Subject: Shoulder support for overhead work

Hello,

We supply tools and safety gear to drywall fitters, electricians and car plants. Their people work with raised arms for hours, and many end up with shoulder trouble. We would like you to design a passive shoulder support exoskeleton, worn over work clothes, with no battery or charging. We expect to sell 500 a year as a premium product. Comfort and durability come before price, but there must be a margin.

With the upper arm level, each side should give 6.6 N m. That carries 4.2 kg acting 160 mm from the shoulder joint. Lighter jobs need a lower level, between 4.5 and 6 N m, set by one hand with no more than 50 N and no tools. With the arms hanging, the wearer should feel less than 1 N m.

The arms must move freely: 120° up from hanging, and from 40° across the chest to straight out sideways. The shoulder joint shifts as the arm rises, so allow 50 mm of movement along the upper arm. One size should fit waists of 800 to 1,150 mm and upper arms of 270 to 360 mm girth. Please aim for 2.25 kg complete.

People will catch an arm piece on a door frame, so allow for 100 N sideways at the upper arm. When support is not wanted, each arm piece must be put away clear of the wearer's arms and stay there against a 15 N m knock. An arm piece that is taken off must not fly up at anyone.

The suit will see plaster dust and sweat. The cloth parts must come off for washing without tools.

Regards,
Purchasing, site safety

## Design

**What the shoulder asks for**

The support is 4.2 kg × 9.81 × 0.16 m = 6.6 N m a side. It must nearly vanish when the arm hangs. The larger structural load is the door frame: 100 N across a hanging arm at the cuff has a lever of about 0.31 m to the shoulder pivot, and tilts it with 31 N m. This sizes the metal.

**Two back frames instead of one**

One rigid plate across the back would be simple to build. But the pivots stand 242 mm apart, and a 42 × 6 mm bridge between them adds about 160 g and fixes that distance while the shoulders spread. I use two separate frames in cloth pockets, joined by a stretch panel.

Each frame is 6 mm 5052-H32 aluminium, 42 mm wide. The 100 N bends it with about 24 N m at the upper slot, where 29 mm of width is left: 24,000 / (29 × 6² / 6) = 138 MPa, against a yield of about 190.

**Three free movements on each side**

A near-upright pivot lets the arm swing, a hinge at the shoulder lets it rise, and the cuff slides along the arm.

The swing runs from 60° forward to 98° back of its rest position. That is 46° across the chest, straight out at 76°, and parked at 95°. The 12 mm shaft runs in two PTFE-lined flanged bushes. If their flanges carry nothing, 31 N m over the 9 mm between their middles is 3.4 kN, or about 45 MPa on each; the lining bears 250.

The flexion hinge goes from 30° behind rest to 140° above it. Its 8 mm stainless pin passes through both lugs of the arm's fork, so a sideways pull does not hang on one lug.

The cuff has 60 mm of travel. A plain slide is cheaper, but the arm's centre lies 63 mm inside the rail. At a dusty friction of 0.3, a slide jams once its length falls below 2 × 0.3 × 63 = 38 mm, and there is room for only 40. I take a size 9 miniature ball guide with a 40 mm carriage.

**A spring that lets go when the arm hangs**

Each side stores about ½ × 336 N × 82 mm = 14 J. A steel coil at 600 MPa shear holds 1.14 J/cm³, so it needs about 95 g of wire. A textile loop with latex cores weighs 13 g, and I choose it.

The loop runs from a sheave on the arm, 43 mm from the hinge, over two rollers to a crank in the shoulder. With the arm hanging it pulls hardest, 336 N, but its line passes 1.7 mm from the hinge: 0.6 N m, drawing the arm back. At 90° above the hanging arm the loop measures about 318.5 mm round against 202 slack, so it pulls (318.5 − 202) / 2 × 4.1 = 239 N on a 31.3 mm arm. That is 7.5 N m, or 7.0 after the arm piece's own weight. Because the pivot leans, the arm is level about 7° lower, where 253 N on 29.1 mm give 7.37 N m, or about 6.9.

Rollers and sheave run on sealed ball bearings, because friction is lost support. I estimate 0.3 N m is still lost.

**Two levels from one crank**

Re-hooking the loop would mean holding its pull by hand. Instead, a lever with a 10 mm crank moves the loop's end by 11 mm and goes 24° past dead centre, so the spring holds it. Lowered, the pull is 239 − 11 × 4.1 = 194 N, which leaves 5.6 N m. With the arm parked, the 59 mm handle needs about 74 × 10 / 59 = 13 N. An engraved plate on the cover tells the wearer to set it there.

**Putting an arm away**

An arm parks raised and behind the shoulder, where its spring is let down. A 6 mm sprung pin climbs a 20° ramp and drops into a stainless plate. A 15 N m knock puts 15 / 0.0285 = 526 N across it. The swing's stop lies 3° beyond the hole, so the pin drops first. The pin already touches the ramp at about 60° of swing, so an arm held straight out drags slightly on it.

Above the arm a 90 Shore A buffer takes the blow of an empty arm, which I estimate at 12 J.

**How 500 suits a year are made**

- Frames and brackets are laser cut, bent, drilled in jigs and powder coated. Bends have a 9 mm inside radius.
- Housings, shafts, hinge plates and arm links are 7075, turned or milled.
- Covers, arm bodies and cuff carriers are moulded in PA6-GF30. They are drafted for plain two-plate tools without slides.
- Pivot caps and level levers are printed in PA12 powder. The cap's strap bars and hollow saddle would need slides in a tool.
- Cloth and webbing are laser cut with sealed edges. Pads are foam cut on steel-rule dies.
- Guides, bushes, bearings, buckles, binding, hook tape, engraved plates and screws are bought.

There are no cables or hoses. The only lines to route are straps, and each adjuster grips its own tail under a second bar.

**Building and washing it**

The shoulder is assembled first. The spring goes in with the arm raised and the lever down, where it pulls only 59 N. The shaft then slips into the frame's bushes and is held by an end washer. The outer cover comes off by two screws without touching the lock.

For washing, the wearer opens a hook-tape hanger and unthreads one strap on each side, and the frames slide out of their pockets. That strap, the lifter, is sewn to the vest and only passes round the frame's bar and back to its buckle; sewn round the bar, it would stay on the frame unwashed. The cuff pads pull off.

**Check against the brief**

The model does not yet show the changes named below; for instance, it still has the cuff straps sewn round their bars, and it lacks the hinge latch.

- Support of 6.6 N m: not yet shown, because the sum has nothing to spare. While the level arm is being raised, 7.37 − 0.45 for the arm piece − 0.3 for friction leaves 6.6 N m. This is why the loop has 4.1 N/mm: with 3.9 it would be about 6.25. The 0.3 leaves out what the latex itself loses, so the final rate is to be settled by measuring a rising arm.
- 4.2 kg at 160 mm: the same verdict. At the cuff's middle in its rest position, 211 mm out, 6.6 N m carries 3.2 kg.
- Lower level: not settled either. The 5.6 N m becomes 5.3 while rising and 5.9 while being lowered, close enough to the limit of 6 that it must be measured too. A stiffer loop would need a longer crank.
- Lever force under 50 N: met with the arm parked, at 13 N. Missed with it hanging, where about 305 × 10 / 59 is 52 N and friction comes on top. The level is to be set parked, as the plate on the cover says; if you also need it set hanging, the handle must be longer.
- Under 1 N m hanging: met at rest, 0.6 N m, but missed from about 4° behind it. Once the arm is fully back, the spring holds it there with about 4.2 N m. How far arms swing back in wear must settle where the rollers go.
- Movement: met, with 140° up, 46° across, straight out, and 60 mm along the arm. The swing holds for a raised arm; a hanging cuff meets the vest sooner.
- Waist and arm girths: to be tested. I estimate 690 to 1,320 mm and 240 to 410 mm.
- Mass of 2.25 kg: missed. My estimate is 2.5 kg, three quarters of it in frames, shoulders and arms. At 5 mm the frames would yield, with 138 × 36 / 25 = 199 MPa. Is 2.5 kg plus the hinge latch acceptable to you?
- 100 N sideways: met by calculation for frame and bracket, at about 140 MPa, or 150 with the cuff slid fully out. The cuff's guide and carrier see 13 N m and are to be tested.
- Parked against 15 N m: met by calculation for a knock round the upright pivot; the pin sees 526 N, which puts 5.4 N m on its sleeve, and that stays shut to 9. Missed for a downward knock, which only the spring resists, with about 4.2 N m at most. The hinge latch below must hold this too.
- Parked clear of the wearer's arms: not shown. The arm piece points up and outward, so its gap to a raised arm has to be measured, and the parking angle changed if they meet.
- Empty arm must not fly up: met when hanging, because the spring draws it back. Missed above about 5°, where it swings up hard. There is no latch or damper, so it must be led by hand, and a full release may bend a frame. Before release each flexion hinge needs a latch that holds the arm at any height while it is not worn, unless a hand frees it. How it is tripped, and where it fits beside fork and sheave, has to be worked out.
- Dust and sweat: to be tested. Bearings and carriage are sealed; the pivot bushes are not.
- Washing without tools: met for the vest with its lifter straps, and for the cuff pads. Missed for the cuff straps, which are sewn round bars on the arms and stay there. They should close on hook tape like the hanger, but its hold there has to be tested first: a strap that slips off its bar lets a raised arm piece swing up.
- Comfort and durability: open. The shoulder pad's 22 kPa has to be tried over whole shifts, and the frame's fatigue life at 65 MPa a lift worked out.
- Price: not costed, so there is no margin to show until parts, moulds and labour are priced.

The latex loop is the part I trust least. Its outside is stretched 133% at the crank, of 140% allowed, so its life needs a cycling test.

design.py (build123d, millimetres) builds the pieces and their assembly, and ends with product, the parts list, where each made piece names the folder of its shop programs. Its other words: bodies: what moves as one, the first standing still; joins: how the copies of a body hold; joints: a tree, each at 0 in the pose drawn; stops: copies that meet at the end of a range; followers: pushed along until they touch; springs: their two ends; order: each copy with the way it comes from, and how far; show: about six seconds of the product at work; stands: false if it is held, hung or bolted down; mounted: what a wall, door or bench holds; yearly: how many are made in a year; spec: the ratings, loads, sizes and flows of such a product; tools: tool points with their payload. Part 1 of 3:

FILE: design.py
"""Passive shoulder exoskeleton: a vest with two back frames, each with a swing pivot, a sprung flexion hinge and a sliding cuff."""
from functools import cache
from math import acos, atan2, ceil, cos, degrees, hypot, radians, sin, tan

from build123d import *


# The wearer faces -y. The left side (+x) is described; the right side is its mirror image.

# ---- Axes. An arm that is not in use is parked behind the shoulder, raised, with its spring let down.
PIVOT_AT = (121, -9, 413)  # on the top face of the frame
LEAN_OUT, LEAN_FORWARD = 6, 5
SWING = 14  # the bracket stands so far behind straight out
SWING_FORWARD, SWING_PARK, SWING_END = -60, 95, 98  # the raised arm points straight out to the side at 76
LEG_AT, LEG_TILT = (98, -41), 19  # the housing's inner front corner, and its splay
HINGE_AT = (78, -11)  # in the housing: down, back
FLEX, FLEX_DOWN, FLEX_UP = 13, -30, 140  # limits
SLIDE_IN, SLIDE_OUT = -38, 22

# ---- Back frame. 100 N sideways on a hanging cuff bends it at the upper slot with 24 N m, or 140 MPa; 6.6 N m of support give 65 MPa.
FRAME_T, FRAME_W, PLATE_BEND_R, PLATE_K = 6, 42, 9, 0.43
FRAME_HEADING, FRAME_TOP_L = 63, 65
FRAME_KNEES = [(136, 92, 352), (90, 115, 245), (46, 73, 27.6)]  # shoulder blade, pocket mouth and foot
FRAME_FACING = [(0.42, 0.7, 0.55), (0.36, 0.9, 0.1), (0.29, 0.95, -0.2)]
FRAME_SLOTS, FRAME_SLOT_R = [(38, 13, 0), (76, 13, 0), (130, 22, 30)], 5  # length, width, shift toward the foot

# ---- Swing pivot; heights from the frame's top face. The same 100 N tilts it with 31 N m: 2.5 kN on each bush, or 35 MPa of the
# 250 that its lining bears. Under the lifted arm the bushes rub with 0.6 N m, which is under 3 N at the cuff.
DISC_D, LOCK_PLATE_T, FLANGE_T, DISC_T = 42, 3, 3, 5
JOURNAL_D, LINER_D, LINER_L, LINER_FLANGE_D, LINER_FLANGE_T = 12, 14, 7, 20, 1  # two PTFE-lined flanged bushes, ISO 3547
BOSS_D, BOSS_END, SPIGOT_D, END_PLAY = 20, -8.5, 10, 0.1
HOUSING_PCD, SHAFT_PCD, SCREW_ANGLES = 30, 24, (-140, -60, 60, 140)  # uneven, so that each piece fits one way only
STOP_R, LUG_W, LUG_H, LUG_ARC, GROOVE_W, GROOVE_DEPTH = 17, 3.4, 3.1, 24, 4.2, 2.5  # a lug in a groove ends the swing
END_WASHER_T, SHAFT_THREADS = 2.5, (7, 8.5)
CAP_H, CAP_FLOOR, CAP_SINK, CAP_BAR_D, CAP_POST_D = 7.5, 1, 4, 5, 6.4  # floor, counterbores and the straps' bars
FLANGE_TOP = LOCK_PLATE_T + FLANGE_T
DISC_Z = FLANGE_TOP + LINER_FLANGE_T
BRACKET_Z = DISC_Z + DISC_T
SHAFT_END = BOSS_END - LINER_FLANGE_T - END_PLAY
CAP_BOTTOM = -FRAME_T - CAP_H
SWING_MIDDLE = (SWING_FORWARD + SWING_END) / 2

# ---- The cap's saddle lies on the shoulder pad: x toward the back, y across. Its 18 cm2 bear 40 N of support and hardware at 22 kPa.
SADDLE_AT, SOLE_T, SOLE_EDGE_R, STRAP_WAY = 27, 2.5, 1.1, (-13, 15)  # both straps come in between its cheeks
SOLE = [(-19, -23, 6), (34, -23, 8), (40, 23, 8), (-19, 23, 6), (-19, STRAP_WAY[1], 3), (7, STRAP_WAY[1], 3), (7, STRAP_WAY[0], 3), (-19, STRAP_WAY[0], 3)]
CHEEK_FOOT, CHEEK_HEAD = (-17, 33, -21.5, 21.5, 8), (-14, 28, -19, 20, 14)  # x from, x to, y from, y to, radius

# ---- Parking lock: the pin rides up the tab's ramp and drops into its hole by itself. 15 N m on the parked arm are 530 N across the pin
# and 5.4 N m on the sleeve, whose shoulder stays shut to 9 N m. The swing's stop lies 1.5 mm beyond the hole, and plate, lug and screws
# can be 0.8 mm off in all, so the pin always drops first.
LOCK_R, LOCK_LIFT, LOCK_HOLE_D = 28.5, 3, 6.6
LOCK_TAB_L, LOCK_TAB_W, RAMP_START, RAMP_TOE, RAMP_ANGLE = 36, 28, 20.5, 0.3, 20
LOCK_PIN_D, LOCK_TIP, SLEEVE_BODY_D, SLEEVE_BOTTOM = 6, 0.6, 14, 4
PISTON_D, LOCK_SEAT, LOCK_ROOF, LOCK_END = 9, 6.5, 14, 33
SLEEVE_D, SLEEVE_TOP, CHAMBER_D = 12, 17.8, 8  # M12 x 1; it ends under the top cover
SLEEVE_RELIEF_D, SLEEVE_RELIEF_W, SLEEVE_FLATS, SLEEVE_FLATS_H = 10.6, 1.6, 12, 5
LOCK_SPRING_D, LOCK_SPRING_WIRE, LOCK_SPRING_COILS, LOCK_SPRING_FREE = 7.7, 0.6, 3, 11.5  # 4 N fitted, 7 N pulled
KNOB_D, KNOB_HEAD_D, KNOB_H = 14, 20, 18
KNOB_SCREW_Z, NECK_D, NECK_W = 28, 5, 3.2  # a set screw stands in the pin's neck

# ---- Shoulder housing: x down, y back, z outward, with the bracket's leg from LEG_IN to LEG_OUT
BRACKET_T, LEG_OUT, SKIN_T, HOUSING_W = 6, 5, 3, 60
LEG_IN, TOP_Z, FLARE_END, RIDGE_X = LEG_OUT - BRACKET_T, BRACKET_Z + BRACKET_T + SKIN_T, LEG_AT[0] - 8, LEG_AT[0] - 4
CHEEK_IN, CHEEK_OUT, ROOF_TOP, ROOF_UNDER = 27.5, 31, 6, 13
COVER_LAP, COVER_EDGE_R, GUSSET_T = 0.5, 2.4, 2.8  # the roof is a shell on two gussets, for the mould
GUSSET_END = 10  # the front one stays 2 mm clear of the spring
SEAM_GAP = 0.2  # at the ridge: the top cover stays under the lock's knob, and the cover comes off by two screws with the arm parked and locked
TUCK_L, TUCK_W, TUCK_T = 4, 30, 1.5  # the top cover's end is tucked under the roof
CHEEK = [(-9, -COVER_LAP, 0), (13, -COVER_LAP, 20), (77, -25, 12), (99, -17, 14), (99, 4, 30), (92, 36, 6), (58, HOUSING_W + COVER_LAP, 8),
         (-9, HOUSING_W + COVER_LAP, 0)]  # corners with their radii
CHEEK_HOLES, CHEEK_HOLE_D = [(47, 53), (73, 39)], 3
NOTCH_R, LEG_TOE = 22, 25  # a notch in the leg locates the hinge plate; the leg's toe reaches so far along the lower stop pad
LEG_HEEL = [(86, 33, 5), (56, 58, 8)]
PLATE_SCREWS = [(38, 6), (65, 13.5), (67, 23.5), (81, 17.5)]
COVER_POST_AT, COVER_POST_D, ROLLER_BOSS_BORE = (70, 17), 8, 4.5

# ---- Flexion hinge. 100 N sideways on the cuff and the spring's tilt are 25 N m: 35 MPa on the thrust washers, and 1.6 kN that spread the
# fork. The pin runs through both lugs and ties them with its head and a screwed washer, so that the screw is only pulled, at 180 MPa.
TONGUE_R, TONGUE_IN, TONGUE_OUT, TANG_OUT, RELIEF_R, TONGUE_ROOT_R = 11.5, 1, 6, 11, 16.5, NOTCH_R - 0.2
TANG_HEEL, TANG_THROAT, HORN = (63, 28, 6), 7.5, [(35.5, 11, 4), (31, 0, 2)]  # clear of crank, rollers and fork; the horn backs the buffer
HINGE_PIN_D, HINGE_HEAD_D, HINGE_HEAD_T, HINGE_THREAD = 8, 11, 1.2, 6.2
HINGE_KEY, KEY_DEPTH, KEY_PILOT_D, KEY_PILOT_DEPTH = 4.05, 2.5, 4.1, 3.5  # a 4 mm key holds the pin while its screw is turned
HINGE_WASHER_D, HINGE_WASHER_T = 14, 3
BUSH_D, THRUST_D, THRUST_T = 10, 20, 1  # a PTFE-lined bush, ISO 3547, and two PTFE-lined washers
HINGE_Z, FORK_W = (TONGUE_IN + TONGUE_OUT) / 2, TONGUE_OUT - TONGUE_IN + 2 * THRUST_T + 0.1

# ---- Stops, 90 Shore A. The root of each lies in a blind keyhole in the hinge plate's underside, which the bracket's leg shuts.
# A pad below the arm and one under the level lever take 2.5 J each at half their length; the spring brings them 1.3 and 0.95 J.
PAD_L, PAD_W, PAD_NOSE_W, PAD_T, PAD_AT = 10, 14, 12, 5, (20, 25)  # from their axes
PAD_ROOT_D, PAD_SEAT_D, PAD_SINK = 8, 7.6, 2.2  # the root is squeezed into its seat
# The buffer above the arm takes all that an empty arm brings from dead centre: 12.6 J of the spring and 1.1 J more as the buffer gives, less
# 1.7 J for weight and friction. That squeezes it to half its height in 16 degrees, of 20 that are free, with 4.2 kN at most: 105 MPa on the
# bush, 58 MPa across the pin and 2.1 kN on a plate screw. Frame and vest give way, and so take a part of it.
BUFFER_AT, BUFFER_W, BUFFER_T = 50, 16, TANG_OUT - TONGUE_IN  # on the leg's front edge
TAB_D, TAB_SEAT_D, TAB_T = 6.3, 6, 2

# ---- Textile spring. At 90 degrees it pulls 239 N (level 2) or 194 N (level 1) on a 31.3 mm arm: 7.5 or 6.05 N m, and 7.0 or 5.6 less
# the arm's own weight. Ball bearings and hinge rub with 0.3 N m, so that level 2 lifts with 6.7 and is lowered with 7.3 N m.
# Overhead on level 1 it still has 14% of stretch; parked it rests at 25% or less, and hanging it has 82%, or 115% outside a roller.
# Its dead centre lies 5 degrees above the hanging arm, so that a cuff opened there is drawn back, not up. It then holds the arm on the
# lower stop with 4.2 N m, or 20 N at the cuff, and it takes 1.3 J to bring the arm over.
BAND_W, BAND_T, BAND_Z = 9, 4, 17  # with the arm hanging, and the rubber of a 10 mm shock cord; it swells to 11.4 x 5.1 overhead
BAND_RATE, BAND_FREE = 4.1, 202  # N/mm of both runs, and the slack loop's girth (367 as drawn)
SPRING_ARM, ROLLERS_AT = 43, [(23, 14), (50, 15)]  # each run has its own roller, the second
ROLLER_D, ROLLER_FLANGE_D, ROLLER_W, ROLLER_GROOVE, AXLE_D = 18, 23, 14, 12, 8
BEARING_D, BEARING_W, BEARING_RINGS = 14, 4, (10, 12.6)  # two MR148 in each, with 170 N on one at most, of 390 static
ROLLER_PLAY, ROLLER_GAP, COLLAR_D, ROLLER_PIN_THREADS = 0.2, 0.5, 14, (7.2, 6)  # only the inner rings are held
ROLLER_Z = BAND_Z - ROLLER_W / 2
ROLLER_PIN_TOP = ROLLER_Z + ROLLER_W + ROLLER_PLAY

# ---- Level lever: a crank that draws the spring's end 11 mm and goes 24 degrees past dead centre. It is set with the arm parked, where it
# takes 13 N, and the spring holds it against 6 N there and 19 N with the arm hanging. A plate on the cover says so.
LEVER_AT, LEVER_THROW, CRANK_R, CRANK_ANGLE = (54, 43), 135, 10, 64
LEVER_IN, LEVER_OUT, LEVER_HUB_R, LEVER_GAP, LEVER_WEB_R = 5.3, 27.2, 11, 12.4, 18
LEVER_STOP_AT, STUD_D, STUD_H = 22, 8, 5.5  # one stud is its axle, and one its stop on level 2
STUB_D, STUB_H, CRANK_PIN_D, CRANK_PIN_L, CRANK_BOSS_R = 9, 2.4, 6, 20, 6.5
THIMBLE_D, THIMBLE_BORE = 10, 6.1  # the spring's end lies still on it, with 133% on its outside
LEVEL_PLATE_AT, LEVEL_PLATE_L, LEVEL_PLATE_W, LEVEL_PLATE_T = (36, 30), 30, 12, 0.5  # on the cover's cheek, clear of its screws
HANDLE_FRONT, HANDLE_BACK = -4.5, 6.5  # the handle as it hangs on level 1
HANDLE = [(0, HANDLE_FRONT, 0), (36, HANDLE_FRONT, 20), (59, 1, 2), (59, 7, 2), (44, 10, 15), (30, HANDLE_BACK, 15), (0, HANDLE_BACK, 0)]

# ---- Arm: x along it from the hinge, y back, z outward
LINK_W, LINK_L, LINK_IN, LINK_OUT = 18, 148, -2, LEG_OUT
KNUCKLE_R, KNUCKLE_IN, KNUCKLE_OUT, FORK_ROOT, FORK_END = 12, -4, 11, 11, 31  # the fork's floor is a half round about its root
ANVIL_END, ANVIL_OUT = 35.5, 9.5  # the link's side meets the buffer up to here, under the sheave's flange
RAIL_W, RAIL_H, RAIL_START, RAIL_L, RAIL_PITCH = 9, 6.5, 21, 100, 20  # MGN9 rail
CARRIAGE_W, CARRIAGE_L, CARRIAGE_H, CARRIAGE_HOLES, CARRIAGE_THREAD = 20, 40, 10, (16, 15), 3  # MGN9H carriage, at a third of its rating
RAIL_STOP_L, RAIL_STOP_H, RAIL_THREAD, STOP_THREAD = 8, 4, 7, 5
RAIL_HOLES = [RAIL_START + RAIL_PITCH * (k + 0.5) for k in range(RAIL_L // RAIL_PITCH)]
RAIL_STOPS = [(RAIL_START - RAIL_STOP_L / 2, 0, KNUCKLE_IN), (RAIL_START + RAIL_L + RAIL_STOP_L / 2, 0, LINK_IN)]
KNUCKLE_END = RAIL_START - 0.2  # on the inner side
CARRIAGE_AT = RAIL_START - SLIDE_IN + CARRIAGE_L / 2
BODY_PLAN = [(27, 7, 5), (36, 14, 14), (70, 14.3, 60), (90, 11.7, 60), (LINK_L, 10.7, 2)]  # x, half width, radius
HOOD_TOP, HOOD_END, BODY_SCREWS, BODY_SCREW_Z, BODY_BOSS_D = 27, 58, (100, 119), 11, 9.5
BODY_CREST = [(20, 26.2, 0), (36, HOOD_TOP, 40), (69, HOOD_TOP, 14), (87, BODY_SCREW_Z, 16), (126, BODY_SCREW_Z, 0), (LINK_L + 10, 10, 0)]  # x, height, radius
PAYLOAD_AT = 160  # 6.6 N m lift 4.2 kg here, which lies in the cuff when it is slid in; at its middle as drawn they lift 3.2 kg

# ---- Cuff
CUFF_AT, CUFF_R, CUFF_W, SHELL_T = (211, 13, -68), 60, 78, 3.5
CUFF_BED = CUFF_AT[2] + CUFF_R + 0.1  # the carrier's parting; its sides have draft from here
SPINE_PLAN = [(57, -15, 4), (102, -15, 200), (180, -17, 200), (254, -17, 5), (254, 20, 5), (200, 20, 200), (102, 15, 200), (57, 15, 4)]
SPINE_CREST = [(50, -4.6, 0), (86, 3.5, 8), (238, 3.5, 20), (260, -2.7, 0)]  # its nose is a long ramp that passes under the buffer when slid in
SPINE_KEEL, KEEL_END = [(50, -15.5, 0), (106, -15.5, 100), (180, -12, 0)], 171
WALL_HOLE_AT, WALL_HOLE_D, WALL_HOLE_DEPTH = (106, 15.5, -4), 6, 5  # through the channel's rear wall
CHANNEL = [(40, -11, 0), (102, -11, 200), (188, -13.2, 2), (188, 15.4, 2), (102, 11, 200), (40, 11, 0)]
CHANNEL_FLOOR = [(168.4, -9, 1), (168.7, -4.7, 1), (200, -4.7, 0)]  # beyond the rail it takes only the link's end
SPINE_POCKETS = [(191, 203, 0.5), (205.5, 236, 0.5), (238.5, 245, -1.3), (247, 251, -3.2)]  # x from, x to, roof
SHELL_PLAN = [(104, 5, 0), (104, 13, 0), (168, 24, 60), (177, 84, 0), (248, 84, 0), (252, 5, 0)]  # the shell behind the arm
SHELL_END, SHELL_CORNER, SHELL_TONGUE_W, STRAP_POST_ANGLE = 87, 10, 56, 32
# The pad hangs on the shell's tongue by a sleeve, and its heel is held by hook tape (8 cm2, about 60 N). It pulls off for washing.
SLEEVE_ANGLES = (60, 88)
HEEL_TAPE_ANGLES, HEEL_TAPE_L, HEEL_TAPE_T = (10, 23), 50, 1
CUFF_WRAP_ANGLE, CUFF_HEEL, CUFF_TIP, CUFF_FOAM = 244, 18, 27, 6  # the pad runs straight at heel and tip
CUFF_PATCH_ANGLES, PATCH_OPENING = (220, 240), 34  # a belt loop: the strap runs free in it, and on a thin arm the wire loop passes it
CUFF_WEB_W, CUFF_BAR_D, CUFF_LAP_ANGLE = 20, 4, 57
# The strap is 394 mm long from its bar and shuts on itself with 10 cm2 of hook tape. Bar to wire loop takes 198 mm of it on an arm of
# 240 mm girth, 270 mm on one of 335 as drawn, and 344 mm on one of 410.
CUFF_TAPE_ANGLES = (168, 212)
HOOK_W, HOOK_OUT, HOOK_TOP, HOOK_SLOT, HOOK_FLOOR = 15.5, -26.2, 6, (-22.7, -17), -5
CATCH_W, CATCH_FACE, CATCH_T, CATCH_BARB = 6, -19.2, 1.3, (-19.8, 1.5)  # a tongue in the hook gives 0.3 to the wire, at about 15 N
WIRE_D, WIRE_R, WIRE_W, WIRE_GAP, WIRE_AT = 3, 4.5, 26, 0.8, (-20.9, 0)

# ---- Vest
FOAM_T, CLOTH_T, WEB_T, WEB_W, BELT_W = 8, 1, 1.5, 25, 40  # pads are of one thickness, without creases
BINDING_T, BINDING_LAP, BINDING_NOSE = 0.4, 6, 2.5  # tape, cloth and foam are stitched together over this lap; the fold is in facets
BAR_D, RAIL_T, TAIL_L = 3.2, 2.5, 15  # bars and side rails of the buckles; a sewn loop's tail
BAR_Z, PLY_GAP, HOOK_TAPE_T = WEB_T + BAR_D / 2, 0.1, 1.5
LOAD_BAR_Z, PINCH_AT, PINCH_Z = 6.2, 7, 2 * WEB_T + PLY_GAP + BAR_D / 2  # in an adjuster the loaded ply presses the tail against a second bar
TACK_L, TACK_W, TACK_T, STRAP_TACKS, FOLD_TACKS = 21, 1.6, 0.5, (46, 54), (1.5, 8)
# on the foam, from the chest to the back
SHOULDER = [(107, -150, 250), (102, -143, 286), (102, -120, 323), (109, -76, 365), (115, -36, 386), (119, 30, 388), (119, 82, 348)]
SHOULDER_FACING = [(0.13, -1, 0.2), (0.13, -0.85, 0.5), (0.17, -0.7, 0.7), (0.22, -0.4, 0.9), (0.25, 0, 1), (0.32, 0.6, 0.8), (0.35, 0.9, 0.3)]
SHOULDER_RADII = [35, 35, 45, 45, 55, 60, 80]
SHOULDER_WIDTHS = [41, 42, 43, 43, 45, 46, 48, 49, 50, 51, 54, 56, 68, 78, 86, 98]
BACK_OFFSET = (6, 15)  # the back pad's middle lies outside the frame's, at pocket mouth and foot
POCKET_L, POCKET_FLANGE, PANEL_T, PANEL_ARCH, PANEL_LAP = 200, 7, 2, 14, 12
HANGER_L, HANGER_END, HANGER_TAIL, HANGER_TAPE_L = 74, 58, 48, 30
WING = [(99, -139, 110), (137, -99, 104), (148, -42, 78), (138, 6, 59)]
WING_FACING = [(40, -38, 0), (1, -0.2, -0.06), (1, 0.2, -0.1), (0.9, 0.45, -0.14)]
WING_T, WING_WIDTHS, SIDE_STRAP_END = 4, [52, 52, 53, 54, 56, 60, 62, 64, 64, 64], -16
BELT_Z, FRONT_PAD_H, FRONT_PAD_R = 111, 94, 22
ROLL_ENDS, ROLL_FOLDS, ROLL_CORE_R = (28, -20), 4, 1.6  # the belt lets out to a girth of 1320
FRONT = [(-82, -159), (-66, -166), (-32, -172), (32, -172), (66, -166), (82, -159)]
CHEST_BUCKLE_AT, CHEST_BUCKLE_L, BELT_BUCKLE_L = 17, 50, 64  # lengths from outer bar to outer bar
KEEPER_W, LADDER_SPAN, LIFTER_SPAN, SLIDER_REACH, SLIDER_BAR_Z = 14, 11, 7, 21, 3.7

# ---- Fits and screws; every screw is set with medium threadlocker
PRESS, RUN, PLASTIC_PLAY, PRINT_PLAY, LEAD_IN, DRAFT, WALL = 0.03, 0.05, 0.2, 0.25, 0.3, 1.5, 3
PITCH, CLEAR = {3: 0.5, 4: 0.7, SLEEVE_D: 1}, {3: 3.4, 4: 4.5}
SUNK_HEAD = {3: 6.72, 4: 8.96}  # ISO 10642
ON_TOP, BELOW = (Align.CENTER, Align.CENTER, Align.MIN), (Align.CENTER, Align.CENTER, Align.MAX)


# ---- Outlines
def outline(corners):
    """A face through corners (x, y, radius); a radius shrinks to what its two sides have room for."""
    points, marks = [Vector(x, y) for x, y, _ in corners], []
    for k, at in enumerate(points):
        back, on = points[k - 1] - at, points[(k + 1) % len(points)] - at
        half = radians(back.get_angle(on)) / 2
        if half > radians(89.8):
            continue
        cut = min(corners[k][2] / tan(half), 0.47 * back.length, 0.47 * on.length)
        back, on = back.normalized(), on.normalized()
        crown = at + (back + on).normalized() * cut * (1 - sin(half)) / cos(half)
        marks.append((at + back * cut, crown, at + on * cut))
    edges = []
    for last, mark in zip(marks[-1:] + marks, marks):
        edges.append(Edge.make_line(last[2], mark[0]))
        if (mark[0] - mark[2]).length > 1e-6:
            edges.append(Edge.make_three_point_arc(*mark))
    face = Face(Wire(edges))
    return face if face.normal_at().Z > 0 else -face


def polar(radius, angle):
    return Vector(radius * cos(radians(angle)), radius * sin(radians(angle)))


def half_section(points):
    """The section of a turned piece through (radius, z)."""
    return Face(Wire.make_polygon([(r, 0, z) for r, z in points]))


def drafted(face, height, draft=DRAFT):
    """A level face drawn up (or down), narrowing as it goes."""
    level, body = face.center().Z, Solid.extrude_taper(face if face.normal_at().Z > 0 else -face, (0, 0, abs(height)), draft)
    return body if (body.center().Z - level) * height > 0 else body.mirror(Plane.XY.offset(level))


def across(corners, reach=200):
    """A profile through corners (x, z, radius), drawn out along y to both sides."""
    return Solid.extrude(Plane.XZ.offset(reach) * outline(corners), (0, 2 * reach, 0))


def rectangle(x0, x1, y0, y1, radius=0):
    return outline([(x, y, radius) for x, y in ((x0, y0), (x1, y0), (x1, y1), (x0, y1))])


def symmetric(half):
    """An outline from its corners on the +y side."""
    return outline([*((x, -y, r) for x, y, r in half), *half[::-1]])


def blind_thread(d, depth):
    """A tapped hole below z = 0, drilled three pitches deeper."""
    core, floor = (d - PITCH[d]) / 2, -depth - 3 * PITCH[d]
    return Solid.revolve(half_section([(0, 0), (d / 2, 0), (d / 2, -depth), (core, -depth), (core, floor), (0, floor - 0.6 * core)]), 360, Axis.Z)


def right(place):
    """The place on the right side that mirrors one on the left."""
    plane = Plane(place)
    return Location(Plane(*(Vector(-v.X, v.Y, v.Z) for v in (plane.origin, plane.x_dir, plane.z_dir))))


def both(*places):
    return [*places, *map(right, places)]


def mirrored(piece):
    twin = mirror(piece, about=Plane.XZ)
    twin.blank, twin.flipped = getattr(piece, "blank", None), True
    return twin


def spot(place, *point):
    return (place * Pos(*point)).position


def way(place, *direction):
    return spot(place, *direction) - place.position


def turned(point, axis, angle):
    return axis.position + (point - axis.position).rotate(axis, angle)


def joined(solids, seams):
    """One solid of a row of solids whose ends meet at the seams."""
    def is_end(face):
        return face.geom_type == GeomType.PLANE and any(map(lambda seam, centre=face.center(): (centre - seam).length < 0.01, seams))
    return Solid(Shell([face for solid in solids for face in solid.faces() if not is_end(face)]))


# ---- Cloth, webbing and bent plate are cut flat and then laid along a course
class Course:
    """The underside of a strip: flat runs (start, end, normal), with a roll (axis, angle) between each two."""

    def __init__(self, runs, rolls, thick, k=0.5):
        self.runs, self.rolls, self.thick, self.k = runs, rolls, thick, k
        start, end, normal = runs[0]
        self.flats, self.folds = [Plane(start, end - start, normal)], []
        self.place = Location(self.flats[0])
        for axis, angle in rolls:
            flat = self.flats[-1]
            centre = flat.to_local_coords(axis.position)
            hand = 1 if centre.Z > 0 else -1
            radius = centre.Z - thick if hand > 0 else -centre.Z
            ahead = flat.z_dir.cross(axis.direction) * hand
            width = radians(angle) * (radius + k * thick)
            self.folds.append((Vector(centre.X, centre.Y), Vector(ahead.dot(flat.x_dir), ahead.dot(flat.y_dir)), width, angle * hand, radius))
            self.flats.append(Plane(turned(flat.origin - ahead * width, axis, angle), flat.x_dir.rotate(axis, angle), flat.z_dir.rotate(axis, angle)))

    def __add__(self, other):
        shared = (self.runs[-1][0], *other.runs[0][1:])
        return Course([*self.runs[:-1], shared, *other.runs[1:]], self.rolls + other.rolls, self.thick)

    def part(self, first, last, short=0):
        """Runs first to last, ending short of the last one's end."""
        start, end, normal = self.runs[last]
        return Course([*self.runs[first:last], (start, end - (end - start).normalized() * short, normal)], self.rolls[first:last], self.thick)

    def layer(self, height, thick):
        return Course([(a + n * height, b + n * height, n) for a, b, n in self.runs], self.rolls, thick)

    def reverse(self):
        """The same strip from its other end."""
        return Course([(b, a, n) for a, b, n in self.runs[::-1]], [(Axis(axis.position, -axis.direction), angle) for axis, angle in self.rolls[::-1]], self.thick)

    def upturned(self):
        """The same strip with its other face as the underside."""
        return Course([(a + n * self.thick, b + n * self.thick, -n) for a, b, n in self.runs], self.rolls, self.thick)

    def tail(self, last, short):
        """A second ply that lies on the strip's first runs."""
        return self.part(0, last, short).layer(self.thick + PLY_GAP, self.thick)

    def on(self, run, along):
        """A place on a run, with x along it."""
        start, end, normal = self.runs[run]
        return Location(Plane(start + (end - start).normalized() * along, end - start, normal))

    def flat(self, run, point):
        """Where a point on a run lies in the cutting pattern."""
        local = self.flats[run].to_local_coords(Vector(point))
        return Vector(local.X, local.Y)

    def laid(self, point, height=0):
        """Where a point of the cutting pattern comes to lie."""
        for flat, (axis, angle), (line, ahead, width, *_) in zip(self.flats, self.rolls, self.folds):
            past = max((point - line).dot(ahead), 0)
            if past < width:
                return turned(flat.from_local_coords(point - ahead * past + Vector(0, 0, height)), axis, angle * past / width)
        return self.flats[-1].from_local_coords(point + Vector(0, 0, height))

    def middle(self):
        """The middle line in the pattern: both ends of each run."""
        points = []
        for run, (start, end, _) in enumerate(self.runs):
            a, b = self.flat(run, start), self.flat(run, end)
            for point, fold, after in ((a, run - 1, 1), (b, run, 0)):
                if 0 <= fold < len(self.folds):
                    line, ahead, width, *_ = self.folds[fold]
                    point = a + (b - a) * ((line - a).dot(ahead) + width * after) / (b - a).dot(ahead)
                points.append(point)
        return points

    def sides(self, widths):
        """The pattern's two edges, for a width at each point of the middle line."""
        points, edges = self.middle(), []
        heads = [(b - a).normalized() for a, b in zip(points, points[1:])]
        for point, before, after, width in zip(points, heads[:1] + heads, heads + heads[-1:], widths):
            mitre = (before + after).normalized()
            across = Vector(-mitre.Y, mitre.X) * width / 2 / mitre.dot(after)
            edges.append((point + across, point - across))
        return [list(edge) for edge in zip(*edges)]

    def strip(self, widths, ends=(0, 0), sweep=100):
        """The cutting pattern of a strip, with a corner radius at each end."""
        count = 2 * len(self.runs)
        port, starboard = self.sides(widths if isinstance(widths, list) else [widths] * count)
        for edge in (port, starboard):
            for k in range(count - 3, 0, -2):  # a short roll has one corner
                if self.folds[k // 2][2] < 16:
                    edge[k:k + 2] = [(edge[k] + edge[k + 1]) / 2]
            for k in range(len(edge) - 2, 0, -1):
                if (edge[k] - edge[k - 1]).get_angle(edge[k + 1] - edge[k]) < 1.5:
                    del edge[k]
        radii = lambda edge: [ends[0], *[sweep] * (len(edge) - 2), ends[1]]
        return outline([(p.X, p.Y, r) for p, r in [*zip(starboard, radii(starboard)), *list(zip(port, radii(port)))[::-1]]])

    def drape(self, pattern):
        """The pattern laid along the course, with its first run on the XY plane."""
        home, rest, solids, seams = self.place.inverse(), pattern.face(), [], []
        for flat, (axis, angle), (line, ahead, width, *_) in zip(self.flats, self.rolls, self.folds):
            solids.append(Location(flat) * Solid.extrude(rest.split(Plane(line, z_dir=ahead), Keep.BOTTOM), (0, 0, self.thick)))
            steps, across, cuts = max(ceil(angle / 10), ceil(width / 3), 4), Vector(-ahead.Y, ahead.X), []
            for step in range(steps + 1):
                at = line + ahead * width * step / steps
                cut = rest.intersect(Edge.make_line(at - across * 500, at + across * 500))
                cuts.append(sorted((Vector(v) for v in cut.vertices()), key=across.dot))
            sections = [Wire.make_polygon([self.laid(c[i], h) for i, h in ((0, 0), (-1, 0), (-1, self.thick), (0, self.thick))]) for c in cuts]
            parallel = all(abs((c[i] - cuts[0][i]).dot(across)) < 1e-6 for c in cuts for i in (0, -1))
            solids.append(Solid.revolve(Face(sections[0]), angle, axis) if parallel else Solid.make_loft(sections))
            seams += [Face(section).center() for section in (sections[0], sections[-1])]
            rest = rest.split(Plane(line + ahead * width, z_dir=ahead), Keep.TOP)
        solids.append(Location(self.flats[-1]) * Solid.extrude(rest, (0, 0, self.thick)))
        return joined([home * solid for solid in solids], [spot(home, *seam) for seam in seams])


def through(points, facing, radii, thick, k=0.5):
    """A course through corner points; each run faces as nearly as it can the given way."""
    points, runs, rolls = [Vector(p) for p in points], [], []
    for start, end, normal in zip(points, points[1:], map(Vector, facing)):
        along = (end - start).normalized()
        runs.append((start, end, (normal - along * normal.dot(along)).normalized()))
    for (_, corner, before), (_, end, after), radius in zip(runs, runs[1:], radii):
        depth = radius + thick if (end - corner).dot(before) > 0 else -radius
        rolls.append((Axis(corner + (before + after) * depth / (1 + before.dot(after)), before.cross(after)), before.get_angle(after)))
    return Course(runs, rolls, thick, k)


def over(place, stations, thick):
    """A course in the XZ plane of a place, by stations (x, z, radius): 0 is an end, + a bar under the strip, - a bar on top of it."""
    stations, runs, rolls, headings = [(x, z, r - thick * (r < 0)) for x, z, r in stations], [], [], []
    for (x0, z0, r0), (x1, z1, r1) in zip(stations, stations[1:]):
        up = atan2(z1 - z0, x1 - x0) + acos((r0 - r1) / hypot(x1 - x0, z1 - z0))
        nx, nz = cos(up), sin(up)
        runs.append((spot(place, x0 + r0 * nx, 0, z0 + r0 * nz), spot(place, x1 + r1 * nx, 0, z1 + r1 * nz), way(place, nx, 0, nz)))
        headings.append(degrees(up))
    for (x, z, r), before, after in zip(stations[1:], headings, headings[1:]):
        hand = 1 if r > 0 else -1
        rolls.append((Axis(spot(place, x, 0, z), way(place, 0, hand, 0)), (before - after) * hand % 360))
    return Course(runs, rolls, thick)


def eye(place, starts=False, bar=BAR_D):
    """Webbing that lies on a place, with its end sewn back round a bar at the place's origin."""
    back = 1 if starts else -1
    stations = [(back * 4, 0, 0), (0, WEB_T + bar / 2, -bar / 2), (back * TAIL_L, 2 * WEB_T + 0.4, 0)]
    return over(place, stations[::-back], WEB_T)


def doubling(tail, bar=BAR_D, gap=PLY_GAP):
    """The stations of a tail that lies on its own strap, and rises round a bar at x = 0."""
    top = 2 * WEB_T + gap
    return [(tail, top, 0), (2 * bar + 2, top + 3, 3), (0, WEB_T + bar / 2, -bar / 2)]


def lapped(place, tail, bar=BAR_D, gap=PLY_GAP):
    """Webbing that leaves a place along x, with its end laid back round a bar at the place's origin and fastened flat."""
    return over(place, [*doubling(tail, bar, gap), (4, 0, 0)], WEB_T)


def reeved(place, tail=PINCH_AT + 2):
    """Webbing that leaves an adjuster along x: its tail comes under the pinch bar and goes round the load bar at the place's origin."""
    return over(place, [(tail, PINCH_Z - BAR_D / 2, 0), (PINCH_AT, PINCH_Z, BAR_D / 2), (0, LOAD_BAR_Z, -BAR_D / 2),
                        (PINCH_AT, PINCH_Z, WEB_T - PINCH_Z), (PINCH_AT + 2, 0, 0)], WEB_T)


def adjustable(strap, tail):
    """A strap that starts in an adjuster, with its free tail."""
    return tail.upturned().reverse() + reeved(strap.place) + strap


def cut_and_laid(course, pattern):
    with BuildPart() as piece:
        add(course.drape(pattern), clean=False)
    piece.part.blank = (course, pattern)
    return piece.part


def bound(pad, covered_to=1000):
    """Binding tape folded round the edge of a pad and its cover, with a seam at the pattern's far end."""
    course, pattern = pad.blank
    rim, home = pattern.face().outer_wire(), course.place.inverse()

    def fold(t):
        lip, low, high = -BINDING_LAP, -BINDING_T, t + BINDING_T
        nose = [(BINDING_NOSE * out, t / 2 + (high - t / 2) * up) for out, up in ((0.55, -0.85), (0.9, -0.5), (1, 0), (0.9, 0.5), (0.55, 0.85))]
        return Wire.make_polygon([(BINDING_T, low), *nose, (BINDING_T, high), (lip, high), (lip, t), (0, t), (0, 0), (lip, 0), (lip, low)])

    seam = rim.param_at_point(rim.edges().sort_by(Axis.X)[-1] @ 0.5) * rim.length
    hand = 1 if rim.tangent_at(seam / rim.length).Y > 0 else -1

    def section(run):
        point, head = (at((seam + run) / rim.length % 1) for at in (rim.position_at, rim.tangent_at))
        edge = course.laid(point)
        out, up = edge - course.laid(point - Vector(head.Y, -head.X) * hand * 2), course.laid(point, 1) - edge
        cloth = CLOTH_T * min(1, max(0, 1 - (point.X - covered_to) / 30))
        return home * Location(Plane(edge, out, out.cross(up))) * fold(course.thick + cloth)

    def heading(run):
        return rim.tangent_at((seam + run) / rim.length % 1)

    runs = [0.3]
    while runs[-1] < rim.length - 0.3:  # short spans at corners, long ones between
        span = next(s for s in (36, 24, 16, 10) if s == 10 or heading(runs[-1]).get_angle(heading(runs[-1] + s)) < 35)
        runs.append(runs[-1] + span if runs[-1] + span < rim.length - 5 else rim.length - 0.3)
    spans = [Solid.make_loft([section(a + (b - a) * k / 3) for k in range(4)]) for a, b in zip(runs, runs[1:])]
    with BuildPart() as binding:
        add(joined(spans, [Face(section(run)).center() for run in runs[1:-1]]), clean=False)
    return binding.part


# ---- Places on the left side
PIVOT = Pos(PIVOT_AT) * Rot(LEAN_FORWARD, LEAN_OUT, 0)
BRACKET = PIVOT * Rot(0, 0, SWING)
SIDE_IN_BRACKET = Pos(*LEG_AT, TOP_Z) * Rot(0, 90 - LEG_TILT, 0)
SIDE = BRACKET * SIDE_IN_BRACKET
ARM_IN_SIDE = Pos(*HINGE_AT) * Rot(0, 0, -FLEX)
ARM = SIDE * ARM_IN_SIDE
LEVER = SIDE * Pos(*LEVER_AT)
LOCK = BRACKET * Pos(LOCK_R, 0) * Rot(0, 0, 90)  # x toward the back
KNOB_SCREW = Pos(0, 0, KNOB_SCREW_Z) * Rot(0, 90, 0)
WALL_HOLE = Pos(WALL_HOLE_AT) * Rot(-90, 0, 0)
PARK_HEADING = SWING + SWING_PARK
HOUSING = PIVOT * Rot(0, 0, PARK_HEADING)  # x toward the lock's hole
SHAFT = HOUSING * Rot(0, 0, -SWING_MIDDLE)
FRAME_TOP = PIVOT * Rot(0, 0, FRAME_HEADING) * Pos(0, 0, -FRAME_T)
FLIP, ABOUT = Rot(180, 0, 0), Rot(0, 0, 180)
HOUSING_SCREWS, SHAFT_SCREWS = ([polar(pcd / 2, angle) for angle in SCREW_ANGLES] for pcd in (HOUSING_PCD, SHAFT_PCD))
CAP_SCREWS = [polar(HOUSING_PCD / 2, angle) for angle in (0, 180)]
CARRIAGE_SCREWS = [(CARRIAGE_AT + i * CARRIAGE_HOLES[0] / 2, j * CARRIAGE_HOLES[1] / 2) for i in (-1, 1) for j in (-1, 1)]
FRAME_THREADS = [p.rotate(Axis.Z, PARK_HEADING - FRAME_HEADING) for p in HOUSING_SCREWS + CAP_SCREWS]
CRANK_PIN, LEVER_STOP = polar(CRANK_R, CRANK_ANGLE), Vector(LEVER_STOP_AT, HANDLE_BACK + STUD_D / 2).rotate(Axis.Z, LEVER_THROW)
LEVER_STUDS = [LEVER_AT, (LEVER_AT[0] + LEVER_STOP.X, LEVER_AT[1] + LEVER_STOP.Y)]
# in the housing, on the hinge plate's faces, with x toward what they stop
LOWER_STOP = ARM_IN_SIDE * Rot(0, 0, -FLEX_DOWN) * Pos(0, LINK_W / 2 + PAD_L)
STOP_PADS = [LOWER_STOP * Pos(PAD_AT[0], 0) * Rot(0, 0, -90), Pos(*LEVER_AT) * Pos(PAD_AT[1], HANDLE_FRONT - PAD_L) * Rot(0, 0, 90)]
PAD_SEATS = [tuple(spot(pad, -PAD_SINK, 0, 0))[:2] for pad in STOP_PADS]
BUFFER, TAB_SEAT = Pos(BUFFER_AT, 0, TANG_OUT - BUFFER_T / 2) * Rot(90, 0, 0), (BUFFER_AT, PAD_SINK)  # z toward the link
# ---- Courses of frame and bracket
FRAME = through([FRAME_TOP.position, spot(FRAME_TOP, FRAME_TOP_L, 0, 0), *FRAME_KNEES], [way(PIVOT, 0, 0, 1), *FRAME_FACING], [PLATE_BEND_R] * 3, FRAME_T,
                PLATE_K)
LEG_ROOT = spot(SIDE_IN_BRACKET, (TOP_Z - BRACKET_Z + LEG_IN * sin(radians(LEG_TILT))) / cos(radians(LEG_TILT)), -LEG_AT[1], LEG_IN)
LEG = through([(0, 0, BRACKET_Z), LEG_ROOT, LEG_ROOT + way(SIDE_IN_BRACKET, 50, 0, 0)], [(0, 0, 1), way(SIDE_IN_BRACKET, 0, 0, 1)], [PLATE_BEND_R], BRACKET_T,
              PLATE_K)

# ---- Courses of the vest
FOOT = FRAME.on(3, (FRAME.runs[3][1] - FRAME.runs[3][0]).length)  # x down the frame, y toward the spine, z away from the back
BACK = [spot(FRAME.on(3, 4), 0, -BACK_OFFSET[0], -CLOTH_T), spot(FOOT, 22, -BACK_OFFSET[1], -CLOTH_T)]
VEST = through([*SHOULDER, *BACK], [*SHOULDER_FACING, FRAME.runs[3][2]], SHOULDER_RADII, CLOTH_T)
VEST_PAD, ON_VEST = VEST.layer(-FOAM_T, FOAM_T), VEST.layer(CLOTH_T, WEB_T)
LADDER, SLIDER, LIFTER = ON_VEST.on(0, 21), ON_VEST.on(1, 20), ON_VEST.on(3, 19)
HUMP = over(SLIDER, [(-9, 0, 0), (-6.5, BAR_Z, -BAR_D / 2), (0, 2.5, BAR_D / 2), (6.5, BAR_Z, -BAR_D / 2), (9, 0, 0)], WEB_T)
SHOULDER_STRAP = eye(LADDER, True) + ON_VEST.part(0, 1) + HUMP + ON_VEST.part(1, 3) + eye(LIFTER)
CAP_BAR = Plane(LIFTER).to_local_coords(spot(PIVOT, 0, 0, CAP_BOTTOM - CAP_BAR_D / 2 - WEB_T - 1.8))
LIFTER_RUN = over(LIFTER, [(LIFTER_SPAN, 0, 0), (LIFTER_SPAN + PINCH_AT + 5, -10, 10), (CAP_BAR.X, CAP_BAR.Z + CAP_BAR_D / 2, 0)], WEB_T)
LIFTER_EYE = LIFTER_RUN.reverse().upturned().place  # at the front bar of the pivot's cap, turned under
# the strap only goes round that bar; its end is sewn flat to the vest below, and rises from there to the bar
LIFTER_END, LIFTER_RISE = (Plane(LIFTER_EYE).to_local_coords(spot(ON_VEST.on(4, along), 0, 0, PLY_GAP / 2 + up))
                           for along, up in ((11, 0), (20, WEB_T + 3)))
LIFTER_STRAP = adjustable(LIFTER_RUN, LIFTER_RUN.tail(1, 10)) + over(
    LIFTER_EYE, [(LIFTER_END.X, LIFTER_END.Z, 0), (LIFTER_RISE.X, LIFTER_RISE.Z, -3), (0, WEB_T + CAP_BAR_D / 2, -CAP_BAR_D / 2), (4, 0, 0)],
    WEB_T).upturned().reverse()
HANGER_EYE = ON_VEST.on(5, HANGER_END - HANGER_L)  # the hanger leaves the back pad straight, goes round the cap's rear bar and shuts with hook tape
HANGER_RUN = over(HANGER_EYE, [(0, 0, 0), (HANGER_L, 0, 0)], WEB_T)
HANGER = lapped(HANGER_EYE, HANGER_TAIL, CAP_BAR_D, HOOK_TAPE_T) + HANGER_RUN
SADDLE = HOUSING.inverse() * VEST.on(4, SADDLE_AT)  # in the pivot's cap
POCKET_EDGE = FRAME_W / 2
POCKET_HALF = [(POCKET_EDGE + 3 + POCKET_FLANGE, 0, 0), (POCKET_EDGE + 4.5, 1 + CLOTH_T, -1), (POCKET_EDGE - 0.3, FRAME_T - 1, 1)]
POCKET = over(FOOT * Pos(-POCKET_L / 2, 0, 0) * Rot(0, 0, 90), [(-x, z, r) for x, z, r in POCKET_HALF] + POCKET_HALF[::-1], CLOTH_T)
POCKET_END = over(FOOT, [(-22, FRAME_T + CLOTH_T, 0), (-0.5, FRAME_T + CLOTH_T - WEB_T, WEB_T), (5.5, 2 * WEB_T, -WEB_T), (14, 0, 0)], WEB_T)
WING_ROOT = [spot(FOOT, -28, -74, 0), spot(FOOT, -19, -44, 0)]
BELT_WING = through([*WING, *WING_ROOT], [*WING_FACING, FRAME.runs[3][2]], [40, 90, 50, 20], WING_T)
WING_COVER = BELT_WING.layer(WING_T, CLOTH_T).part(0, 1, 24)
WING_FACE = Location(Plane((*tuple(WING_COVER.place.position)[:2], BELT_Z), (*tuple(WING_COVER.flats[0].x_dir)[:2], 0), WING_COVER.runs[0][2])) * Pos(0, 0,
    CLOTH_T)  # level, x outward
WING_BACK = WING_FACE * Pos(33, 0, -WING_T - CLOTH_T - WEB_T)
LADDER_DOWN = LADDER * ABOUT
SIDE_RUN = through([spot(LADDER_DOWN, LADDER_SPAN, 0, 0), spot(LADDER_DOWN, 38, 0, 0), spot(WING_BACK, -2, 36, 0), spot(WING_BACK, -2, SIDE_STRAP_END, 0)],
                   [way(LADDER, 0, 0, 1), (0.42, -0.9, -0.25), way(WING_FACE, 0, 0, 1)], [12, 8], WEB_T)
SIDE_TAIL = SIDE_RUN.tail(1, 30)
SIDE_FOLD, FOLD_L = SIDE_TAIL.reverse().place, 24  # the tail ends in a sewn fold
SIDE_STRAP = adjustable(SIDE_RUN, SIDE_TAIL + lapped(SIDE_FOLD, FOLD_L).reverse())
CHEST_BAR = spot(SLIDER, 0, SLIDER_REACH, SLIDER_BAR_Z)
CHEST = Location(Plane((0, CHEST_BAR.Y, CHEST_BAR.Z), (1, 0, 0), Vector(1, 0, 0).cross(way(SLIDER, 1, 0, 0)))) * Pos(0, 0, -BAR_Z)
CHEST_BUCKLE = CHEST * Pos(CHEST_BUCKLE_AT, 0, 0)
CHEST_SPAN = CHEST_BAR.X - CHEST_BUCKLE_AT - CHEST_BUCKLE_L / 2
CHEST_LEFT = over(CHEST_BUCKLE * Pos(CHEST_BUCKLE_L / 2, 0, 0),  # a ring, with its ends lapped and sewn
                  [*doubling(CHEST_SPAN - 5), (CHEST_SPAN, BAR_Z, -BAR_D / 2), (12, 3 * WEB_T + 2 * PLY_GAP, 0)], WEB_T)
CHEST_RIGHT = reeved(CHEST_BUCKLE * Pos(PINCH_AT - CHEST_BUCKLE_L / 2, 0, 0) * ABOUT, 48) + lapped(CHEST * Pos(-CHEST_BAR.X, 0, 0), 28).reverse()
FRONT_COVER = through([(x, y, BELT_Z) for x, y in FRONT], [(0, -1, 0)] * 5, [25, 80, 80, 25], CLOTH_T)
FRONT_PAD, ON_FRONT = FRONT_COVER.layer(-FOAM_T, FOAM_T), FRONT_COVER.layer(CLOTH_T, WEB_T)
BELT_BUCKLE = WING_FACE * Pos(2, 0, 0)
BELT_PLUG = BELT_BUCKLE * Pos(PINCH_AT - BELT_BUCKLE_L / 2, 0, 0) * ABOUT
BELT_TAB = eye(BELT_BUCKLE * Pos(BELT_BUCKLE_L / 2, 0, 0), True) + over(BELT_BUCKLE, [(BELT_BUCKLE_L / 2 + 4, 0, 0), (BELT_BUCKLE_L / 2 + TAIL_L + 3, 0, 0)],
    WEB_T)
BELT_RUN = through([BELT_PLUG.position, spot(BELT_PLUG, PINCH_AT + 4.5, 0, 0), *(ON_FRONT.runs[k][1] for k in (3, 2, 1)), spot(right(WING_FACE), -30, 0, 0),
                    spot(right(WING_FACE), 40, 0, 0)], [way(BELT_PLUG, 0, 0, 1), *[(0, -1, 0)] * 5], [4, 20, 80, 80, 20], WEB_T)
PLY = WEB_T + PLY_GAP
ROLL_R = ROLL_CORE_R + (ROLL_FOLDS - 1) * PLY / 2  # inside the outermost fold
ROLL_Z = PLY + WEB_T + ROLL_R
BELT_ROLL = over(right(WING_FACE), [(0, PLY, 0), *((ROLL_ENDS[k % 2], ROLL_Z + k % 2 * PLY / 2, k * PLY / 2 - ROLL_R) for k in range(ROLL_FOLDS)),
                                    (ROLL_ENDS[0], (ROLL_FOLDS / 2 + 1) * PLY, 0)], WEB_T)
BELT = adjustable(BELT_RUN, BELT_RUN.tail(5, 0) + BELT_ROLL)
KEEPER_TOP = ROLL_Z + ROLL_R + WEB_T  # the middle of its upper corners
BELT_KEEPER = over(Location(), [(-6, -PLY, 0), (BELT_W / 2, WEB_T, -PLY), (BELT_W / 2, KEEPER_TOP, -PLY), (-BELT_W / 2, KEEPER_TOP, -PLY),
                                (-BELT_W / 2, WEB_T + PLY, -PLY), (6, 0, 0)], WEB_T)  # a ring round belt and roll, with its ends lapped underneath
LOOP_HALF = [(FRONT_PAD_H / 2 - BINDING_LAP, 0, 0), (BELT_W / 2 + 7, 3 + WEB_T, -3), (BELT_W / 2 - 0.5, 2 * (WEB_T + PLY_GAP) - 2, 2)]
PAD_LOOP_AT = ON_FRONT.on(3, 19) * Rot(0, 0, 90)
PAD_LOOP = over(PAD_LOOP_AT, [(-x, z, r) for x, z, r in LOOP_HALF] + LOOP_HALF[::-1], WEB_T)
TACKS = [ON_VEST.on(2, at) * Pos(0, 0, WEB_T) for at in STRAP_TACKS]
LOOP_TACKS = [PAD_LOOP_AT * Pos(side * (BELT_W / 2 + 10), 0, WEB_T) for side in (-1, 1)]
STRAP_ENDS = [*both(*[SIDE_FOLD * Pos(FOLD_L - at, 0, 2 * WEB_T + PLY_GAP) for at in FOLD_TACKS]),
              CHEST_LEFT.on(len(CHEST_LEFT.runs) - 1, CHEST_SPAN / 2) * FLIP]  # the stitched ends of side straps and chest strap


def keeper_course(width):
    """A ring round two plies, with its ends lapped underneath."""
    reach, ply = width / 2 - 1, WEB_T + PLY_GAP
    return over(Location(), [(-6, -ply, 0), (reach, WEB_T + ply / 2, -1.5 * ply), (-reach, WEB_T + ply, -ply), (6, 0, 0)], WEB_T)


def round_strap(place):
    """Where a keeper goes round a doubled strap that lies on a place."""
    return place * Rot(0, 0, 90) * Pos(0, 0, -WEB_T) * keeper_course(WEB_W).place


# ---- Courses of the cuff: x round the back of the arm, z outward, from the arm's middle
CUFF = ARM * Pos(CUFF_AT) * Rot(0, 0, 90)


def on_cuff(angle, radius, along=0):
    point = Vector(radius, along).rotate(Axis.Z, angle)
    return point.Y, point.X


def cuff_arc(radius, start, end, thick):
    """A strip round the cuff between two angles, each with a straight end of some length."""
    return over(CUFF, [(*on_cuff(start[0], radius, -start[1]), 0), (0, 0, radius), (*on_cuff(end[0], radius, end[1]), 0)], thick)


CLOTH_R, SHELL_R = CUFF_R - BINDING_T, CUFF_R + SHELL_T  # outside the cover, and outside the shell
SLEEVE_R, TAPE_R = SHELL_R + CLOTH_T, CLOTH_R + WEB_T  # outside the sleeve, and outside the strap

CUFF_COVER = cuff_arc(CLOTH_R - CLOTH_T, (0, CUFF_HEEL), (CUFF_WRAP_ANGLE, CUFF_TIP), CLOTH_T)
CUFF_PAD = CUFF_COVER.layer(-CUFF_FOAM, CUFF_FOAM)
CUFF_SLEEVE, CUFF_PATCH = (CUFF * Rot(0, sum(angles) / 2, 0) for angles in (SLEEVE_ANGLES, CUFF_PATCH_ANGLES))
# their undersides across the cuff, from crown to end: half width, radius
SLEEVE_ARCH = [(SHELL_TONGUE_W / 2 + 0.5, SHELL_R), (SHELL_TONGUE_W / 2 + 3, CUFF_R), (CUFF_W / 2 - BINDING_NOSE, CUFF_R)]
PATCH_ARCH = [(PATCH_OPENING / 2, TAPE_R), (PATCH_OPENING / 2 + 3, CLOTH_R), (CUFF_W / 2 - BINDING_NOSE - BINDING_LAP, CLOTH_R)]
CUFF_TAPE = cuff_arc(TAPE_R, *((angle, 1) for angle in CUFF_TAPE_ANGLES), HOOK_TAPE_T)
HEEL_TAPE = cuff_arc(CLOTH_R, *((angle, 1) for angle in HEEL_TAPE_ANGLES), HEEL_TAPE_T)
POST_BAR, LOOP_BAR = on_cuff(STRAP_POST_ANGLE, SLEEVE_R + WEB_T + CUFF_BAR_D / 2, -6), on_cuff(CUFF_WRAP_ANGLE + 2, TAPE_R + BINDING_T + BAR_Z, CUFF_TIP + 4)
CUFF_STRAP = over(CUFF, [(*on_cuff(CUFF_LAP_ANGLE, SLEEVE_R + 2 * WEB_T + PLY_GAP, 3), 0), (0, 0, -SLEEVE_R - WEB_T - PLY_GAP), (*POST_BAR, -CUFF_BAR_D / 2),
                         (0, 0, SLEEVE_R), (*on_cuff(SLEEVE_ANGLES[1] + 1, SLEEVE_R - 9.8), 10), (0, 0, CLOTH_R), (*LOOP_BAR, -BAR_D / 2),
                         (0, 0, -TAPE_R - HOOK_TAPE_T), (*on_cuff(CUFF_TAPE_ANGLES[0], TAPE_R + HOOK_TAPE_T + WEB_T, -3), 0)], WEB_T)
STRAP_BAR = spot(ARM.inverse() * CUFF, POST_BAR[0], 0, POST_BAR[1])
WIRE_ENDS = spot(ARM, CUFF_AT[0], *WIRE_AT), spot(CUFF, LOOP_BAR[0], 0, LOOP_BAR[1])
WIRE_L = (WIRE_ENDS[1] - WIRE_ENDS[0]).length
WIRE = Location(Plane((WIRE_ENDS[0] + WIRE_ENDS[1]) / 2, WIRE_ENDS[1] - WIRE_ENDS[0], (WIRE_ENDS[1] - WIRE_ENDS[0]).cross(way(ARM, 1, 0, 0))))

# ---- Courses of the spring: one endless loop, drawn as two lengths that meet below the rollers
BAND = SIDE * Pos(0, 0, BAND_Z) * Rot(-90, 0, 0)
SHEAVE_AT, ANCHOR_AT = spot(ARM_IN_SIDE, SPRING_ARM, 0, 0), Vector(LEVER_AT) + CRANK_PIN
OUTER_RUN, INNER_RUN = (*ROLLERS_AT[0], ROLLER_D / 2), (*ROLLERS_AT[1], -ROLLER_D / 2)
SHEAVE, ANCHOR = (SHEAVE_AT.X, SHEAVE_AT.Y, ROLLER_D / 2), (ANCHOR_AT.X, ANCHOR_AT.Y, THIMBLE_D / 2)
WHOLE_LOOP = over(BAND, [SHEAVE, OUTER_RUN, ANCHOR, INNER_RUN, SHEAVE, OUTER_RUN], BAND_T)
SEAMS = [WHOLE_LOOP.on(3, 4).position, WHOLE_LOOP.runs[0][1] - way(WHOLE_LOOP.place, 4, 0, 0)]
REAR_BAND = Course([(SEAMS[1], *WHOLE_LOOP.runs[0][1:]), *WHOLE_LOOP.runs[1:3], (WHOLE_LOOP.runs[3][0], SEAMS[0], WHOLE_LOOP.runs[3][2])],
                   WHOLE_LOOP.rolls[:3], BAND_T)
FRONT_BAND = Course([(SEAMS[0], *WHOLE_LOOP.runs[3][1:]), (WHOLE_LOOP.runs[4][0], SEAMS[1], WHOLE_LOOP.runs[4][2])], WHOLE_LOOP.rolls[3:], BAND_T)


# ---- Back frame and pivot
@cache
def make_frame_left():
    ends = FRAME.middle()
    with BuildSketch() as pattern:
        add(FRAME.strip(FRAME_W, (0, 8), 15))
        Circle(DISC_D / 2 + 0.3)
        Circle(BOSS_D / 2 + 0.1, mode=Mode.SUBTRACT)
        for start, end, (length, width, shift) in zip(ends[2::2], ends[3::2], FRAME_SLOTS):
            with Locations((start + end) / 2 + (end - start).normalized() * shift):
                RectangleRounded(length, width, FRAME_SLOT_R, rotation=degrees(atan2((end - start).Y, (end - start).X)), mode=Mode.SUBTRACT)
    with BuildPart() as frame:
        add(FRAME.drape(pattern.sketch))
        with BuildSketch():
            with Locations(FRAME_THREADS):
                Circle(3 / 2)  # M3
        extrude(amount=FRAME_T, mode=Mode.SUBTRACT)
    frame.part.blank = (FRAME, pattern.sketch)
    return frame.part


def make_frame_right():
    return mirrored(make_frame_left())


def make_lock_plate():
    half, run = LOCK_TAB_W / 2, (LOCK_PLATE_T - RAMP_TOE) / tan(radians(RAMP_ANGLE))
    with BuildPart() as plate:
        with BuildSketch():
            Circle(DISC_D / 2)
            add(rectangle(0, LOCK_TAB_L, -half, half, 3))
            Circle(BOSS_D / 2 + 0.1, mode=Mode.SUBTRACT)
            with Locations((LOCK_R, 0)):
                Circle(LOCK_HOLE_D / 2, mode=Mode.SUBTRACT)
            with Locations(HOUSING_SCREWS):
                Circle(CLEAR[3] / 2, mode=Mode.SUBTRACT)
        extrude(amount=LOCK_PLATE_T)
        with BuildSketch(Plane.YZ.offset(RAMP_START)):  # a ramp on each side, so that one plate serves left and right
            for side in (-1, 1):
                add(outline([(side * half, RAMP_TOE, 0), (side * half, LOCK_PLATE_T, 0), (side * (half - run), LOCK_PLATE_T, 0)]))
        extrude(amount=LOCK_TAB_L, mode=Mode.SUBTRACT)
    return plate.part


def stop_arc(arc, width):
    with BuildSketch() as slot:
        SlotArc(Edge.make_circle(STOP_R, start_angle=180 - arc / 2, end_angle=180 + arc / 2), width)
    return slot.face()


def stop_lug():
    return stop_arc(LUG_ARC, LUG_W)


def stop_groove():
    return stop_arc(SWING_END - SWING_FORWARD + LUG_ARC - degrees((GROOVE_W - LUG_W) / STOP_R), GROOVE_W)


def make_pivot_housing():
    r, boss, seat, mouth = DISC_D / 2, BOSS_D / 2, LINER_D / 2, LINER_D / 2 + 2 * LEAD_IN  # 14 H7
    with BuildPart() as housing:
        revolve(half_section([(mouth, BOSS_END), (boss - 0.4, BOSS_END), (boss, BOSS_END + 0.4), (boss, LOCK_PLATE_T), (r - 0.3, LOCK_PLATE_T),
                              (r, LOCK_PLATE_T + 0.3), (r, FLANGE_TOP), (mouth, FLANGE_TOP), (seat, FLANGE_TOP - 2 * LEAD_IN), (seat, BOSS_END + 2 * LEAD_IN)]))
        extrude(Pos(0, 0, FLANGE_TOP) * stop_lug(), LUG_H, dir=(0, 0, 1))
        with Locations([(p.X, p.Y, FLANGE_TOP) for p in HOUSING_SCREWS]):
            CounterSinkHole(CLEAR[3] / 2, SUNK_HEAD[3] / 2, counter_sink_angle=90)
    return housing.part


def make_pivot_shaft(grooved=True):
    r, journal, spigot, top = DISC_D / 2, (JOURNAL_D - RUN) / 2, (SPIGOT_D - RUN) / 2, BRACKET_Z + BRACKET_T
    with BuildPart() as shaft:
        revolve(half_section([(0, SHAFT_END), (journal - 0.6, SHAFT_END), (journal, SHAFT_END + 0.6), (journal, DISC_Z), (r - 0.4, DISC_Z), (r, DISC_Z + 0.4),
                              (r, BRACKET_Z - 0.3), (r - 0.3, BRACKET_Z), (spigot, BRACKET_Z), (spigot, top - 0.5), (spigot - 0.5, top), (0, top)]))
        with Locations(SHAFT_SCREWS):
            Hole(4 / 2)  # M4
        for end, depth in zip((Pos(0, 0, SHAFT_END) * FLIP, Pos(0, 0, top)), SHAFT_THREADS):
            add(end * blind_thread(3, depth), mode=Mode.SUBTRACT)
        if grooved:
            extrude(Pos(0, 0, DISC_Z) * stop_groove(), GROOVE_DEPTH, mode=Mode.SUBTRACT)
    return shaft.part


def make_end_washer():
    with BuildPart() as washer:
        Cylinder(LINER_FLANGE_D / 2, END_WASHER_T, align=BELOW)
        CounterSinkHole(CLEAR[3] / 2, SUNK_HEAD[3] / 2, counter_sink_angle=90)
    return washer.part


def under_crown(height):
    """In the cap: all that lies below a height above the crown of the shoulder pad, which rolls away toward the back."""
    (axis, angle), up, r = VEST.rolls[4], VEST.runs[4][2], SHOULDER_RADII[4] + height
    corner = Vector(r * tan(radians(angle / 2)), r)
    end = corner + polar(80, -angle)
    place = HOUSING.inverse() * Location(Plane(axis.position, axis.direction.cross(up), up))
    return place * across([(-80, r, 0), (corner.X, corner.Y, r), (end.X, end.Y, 0), (-80, end.Y, 0)], 60)
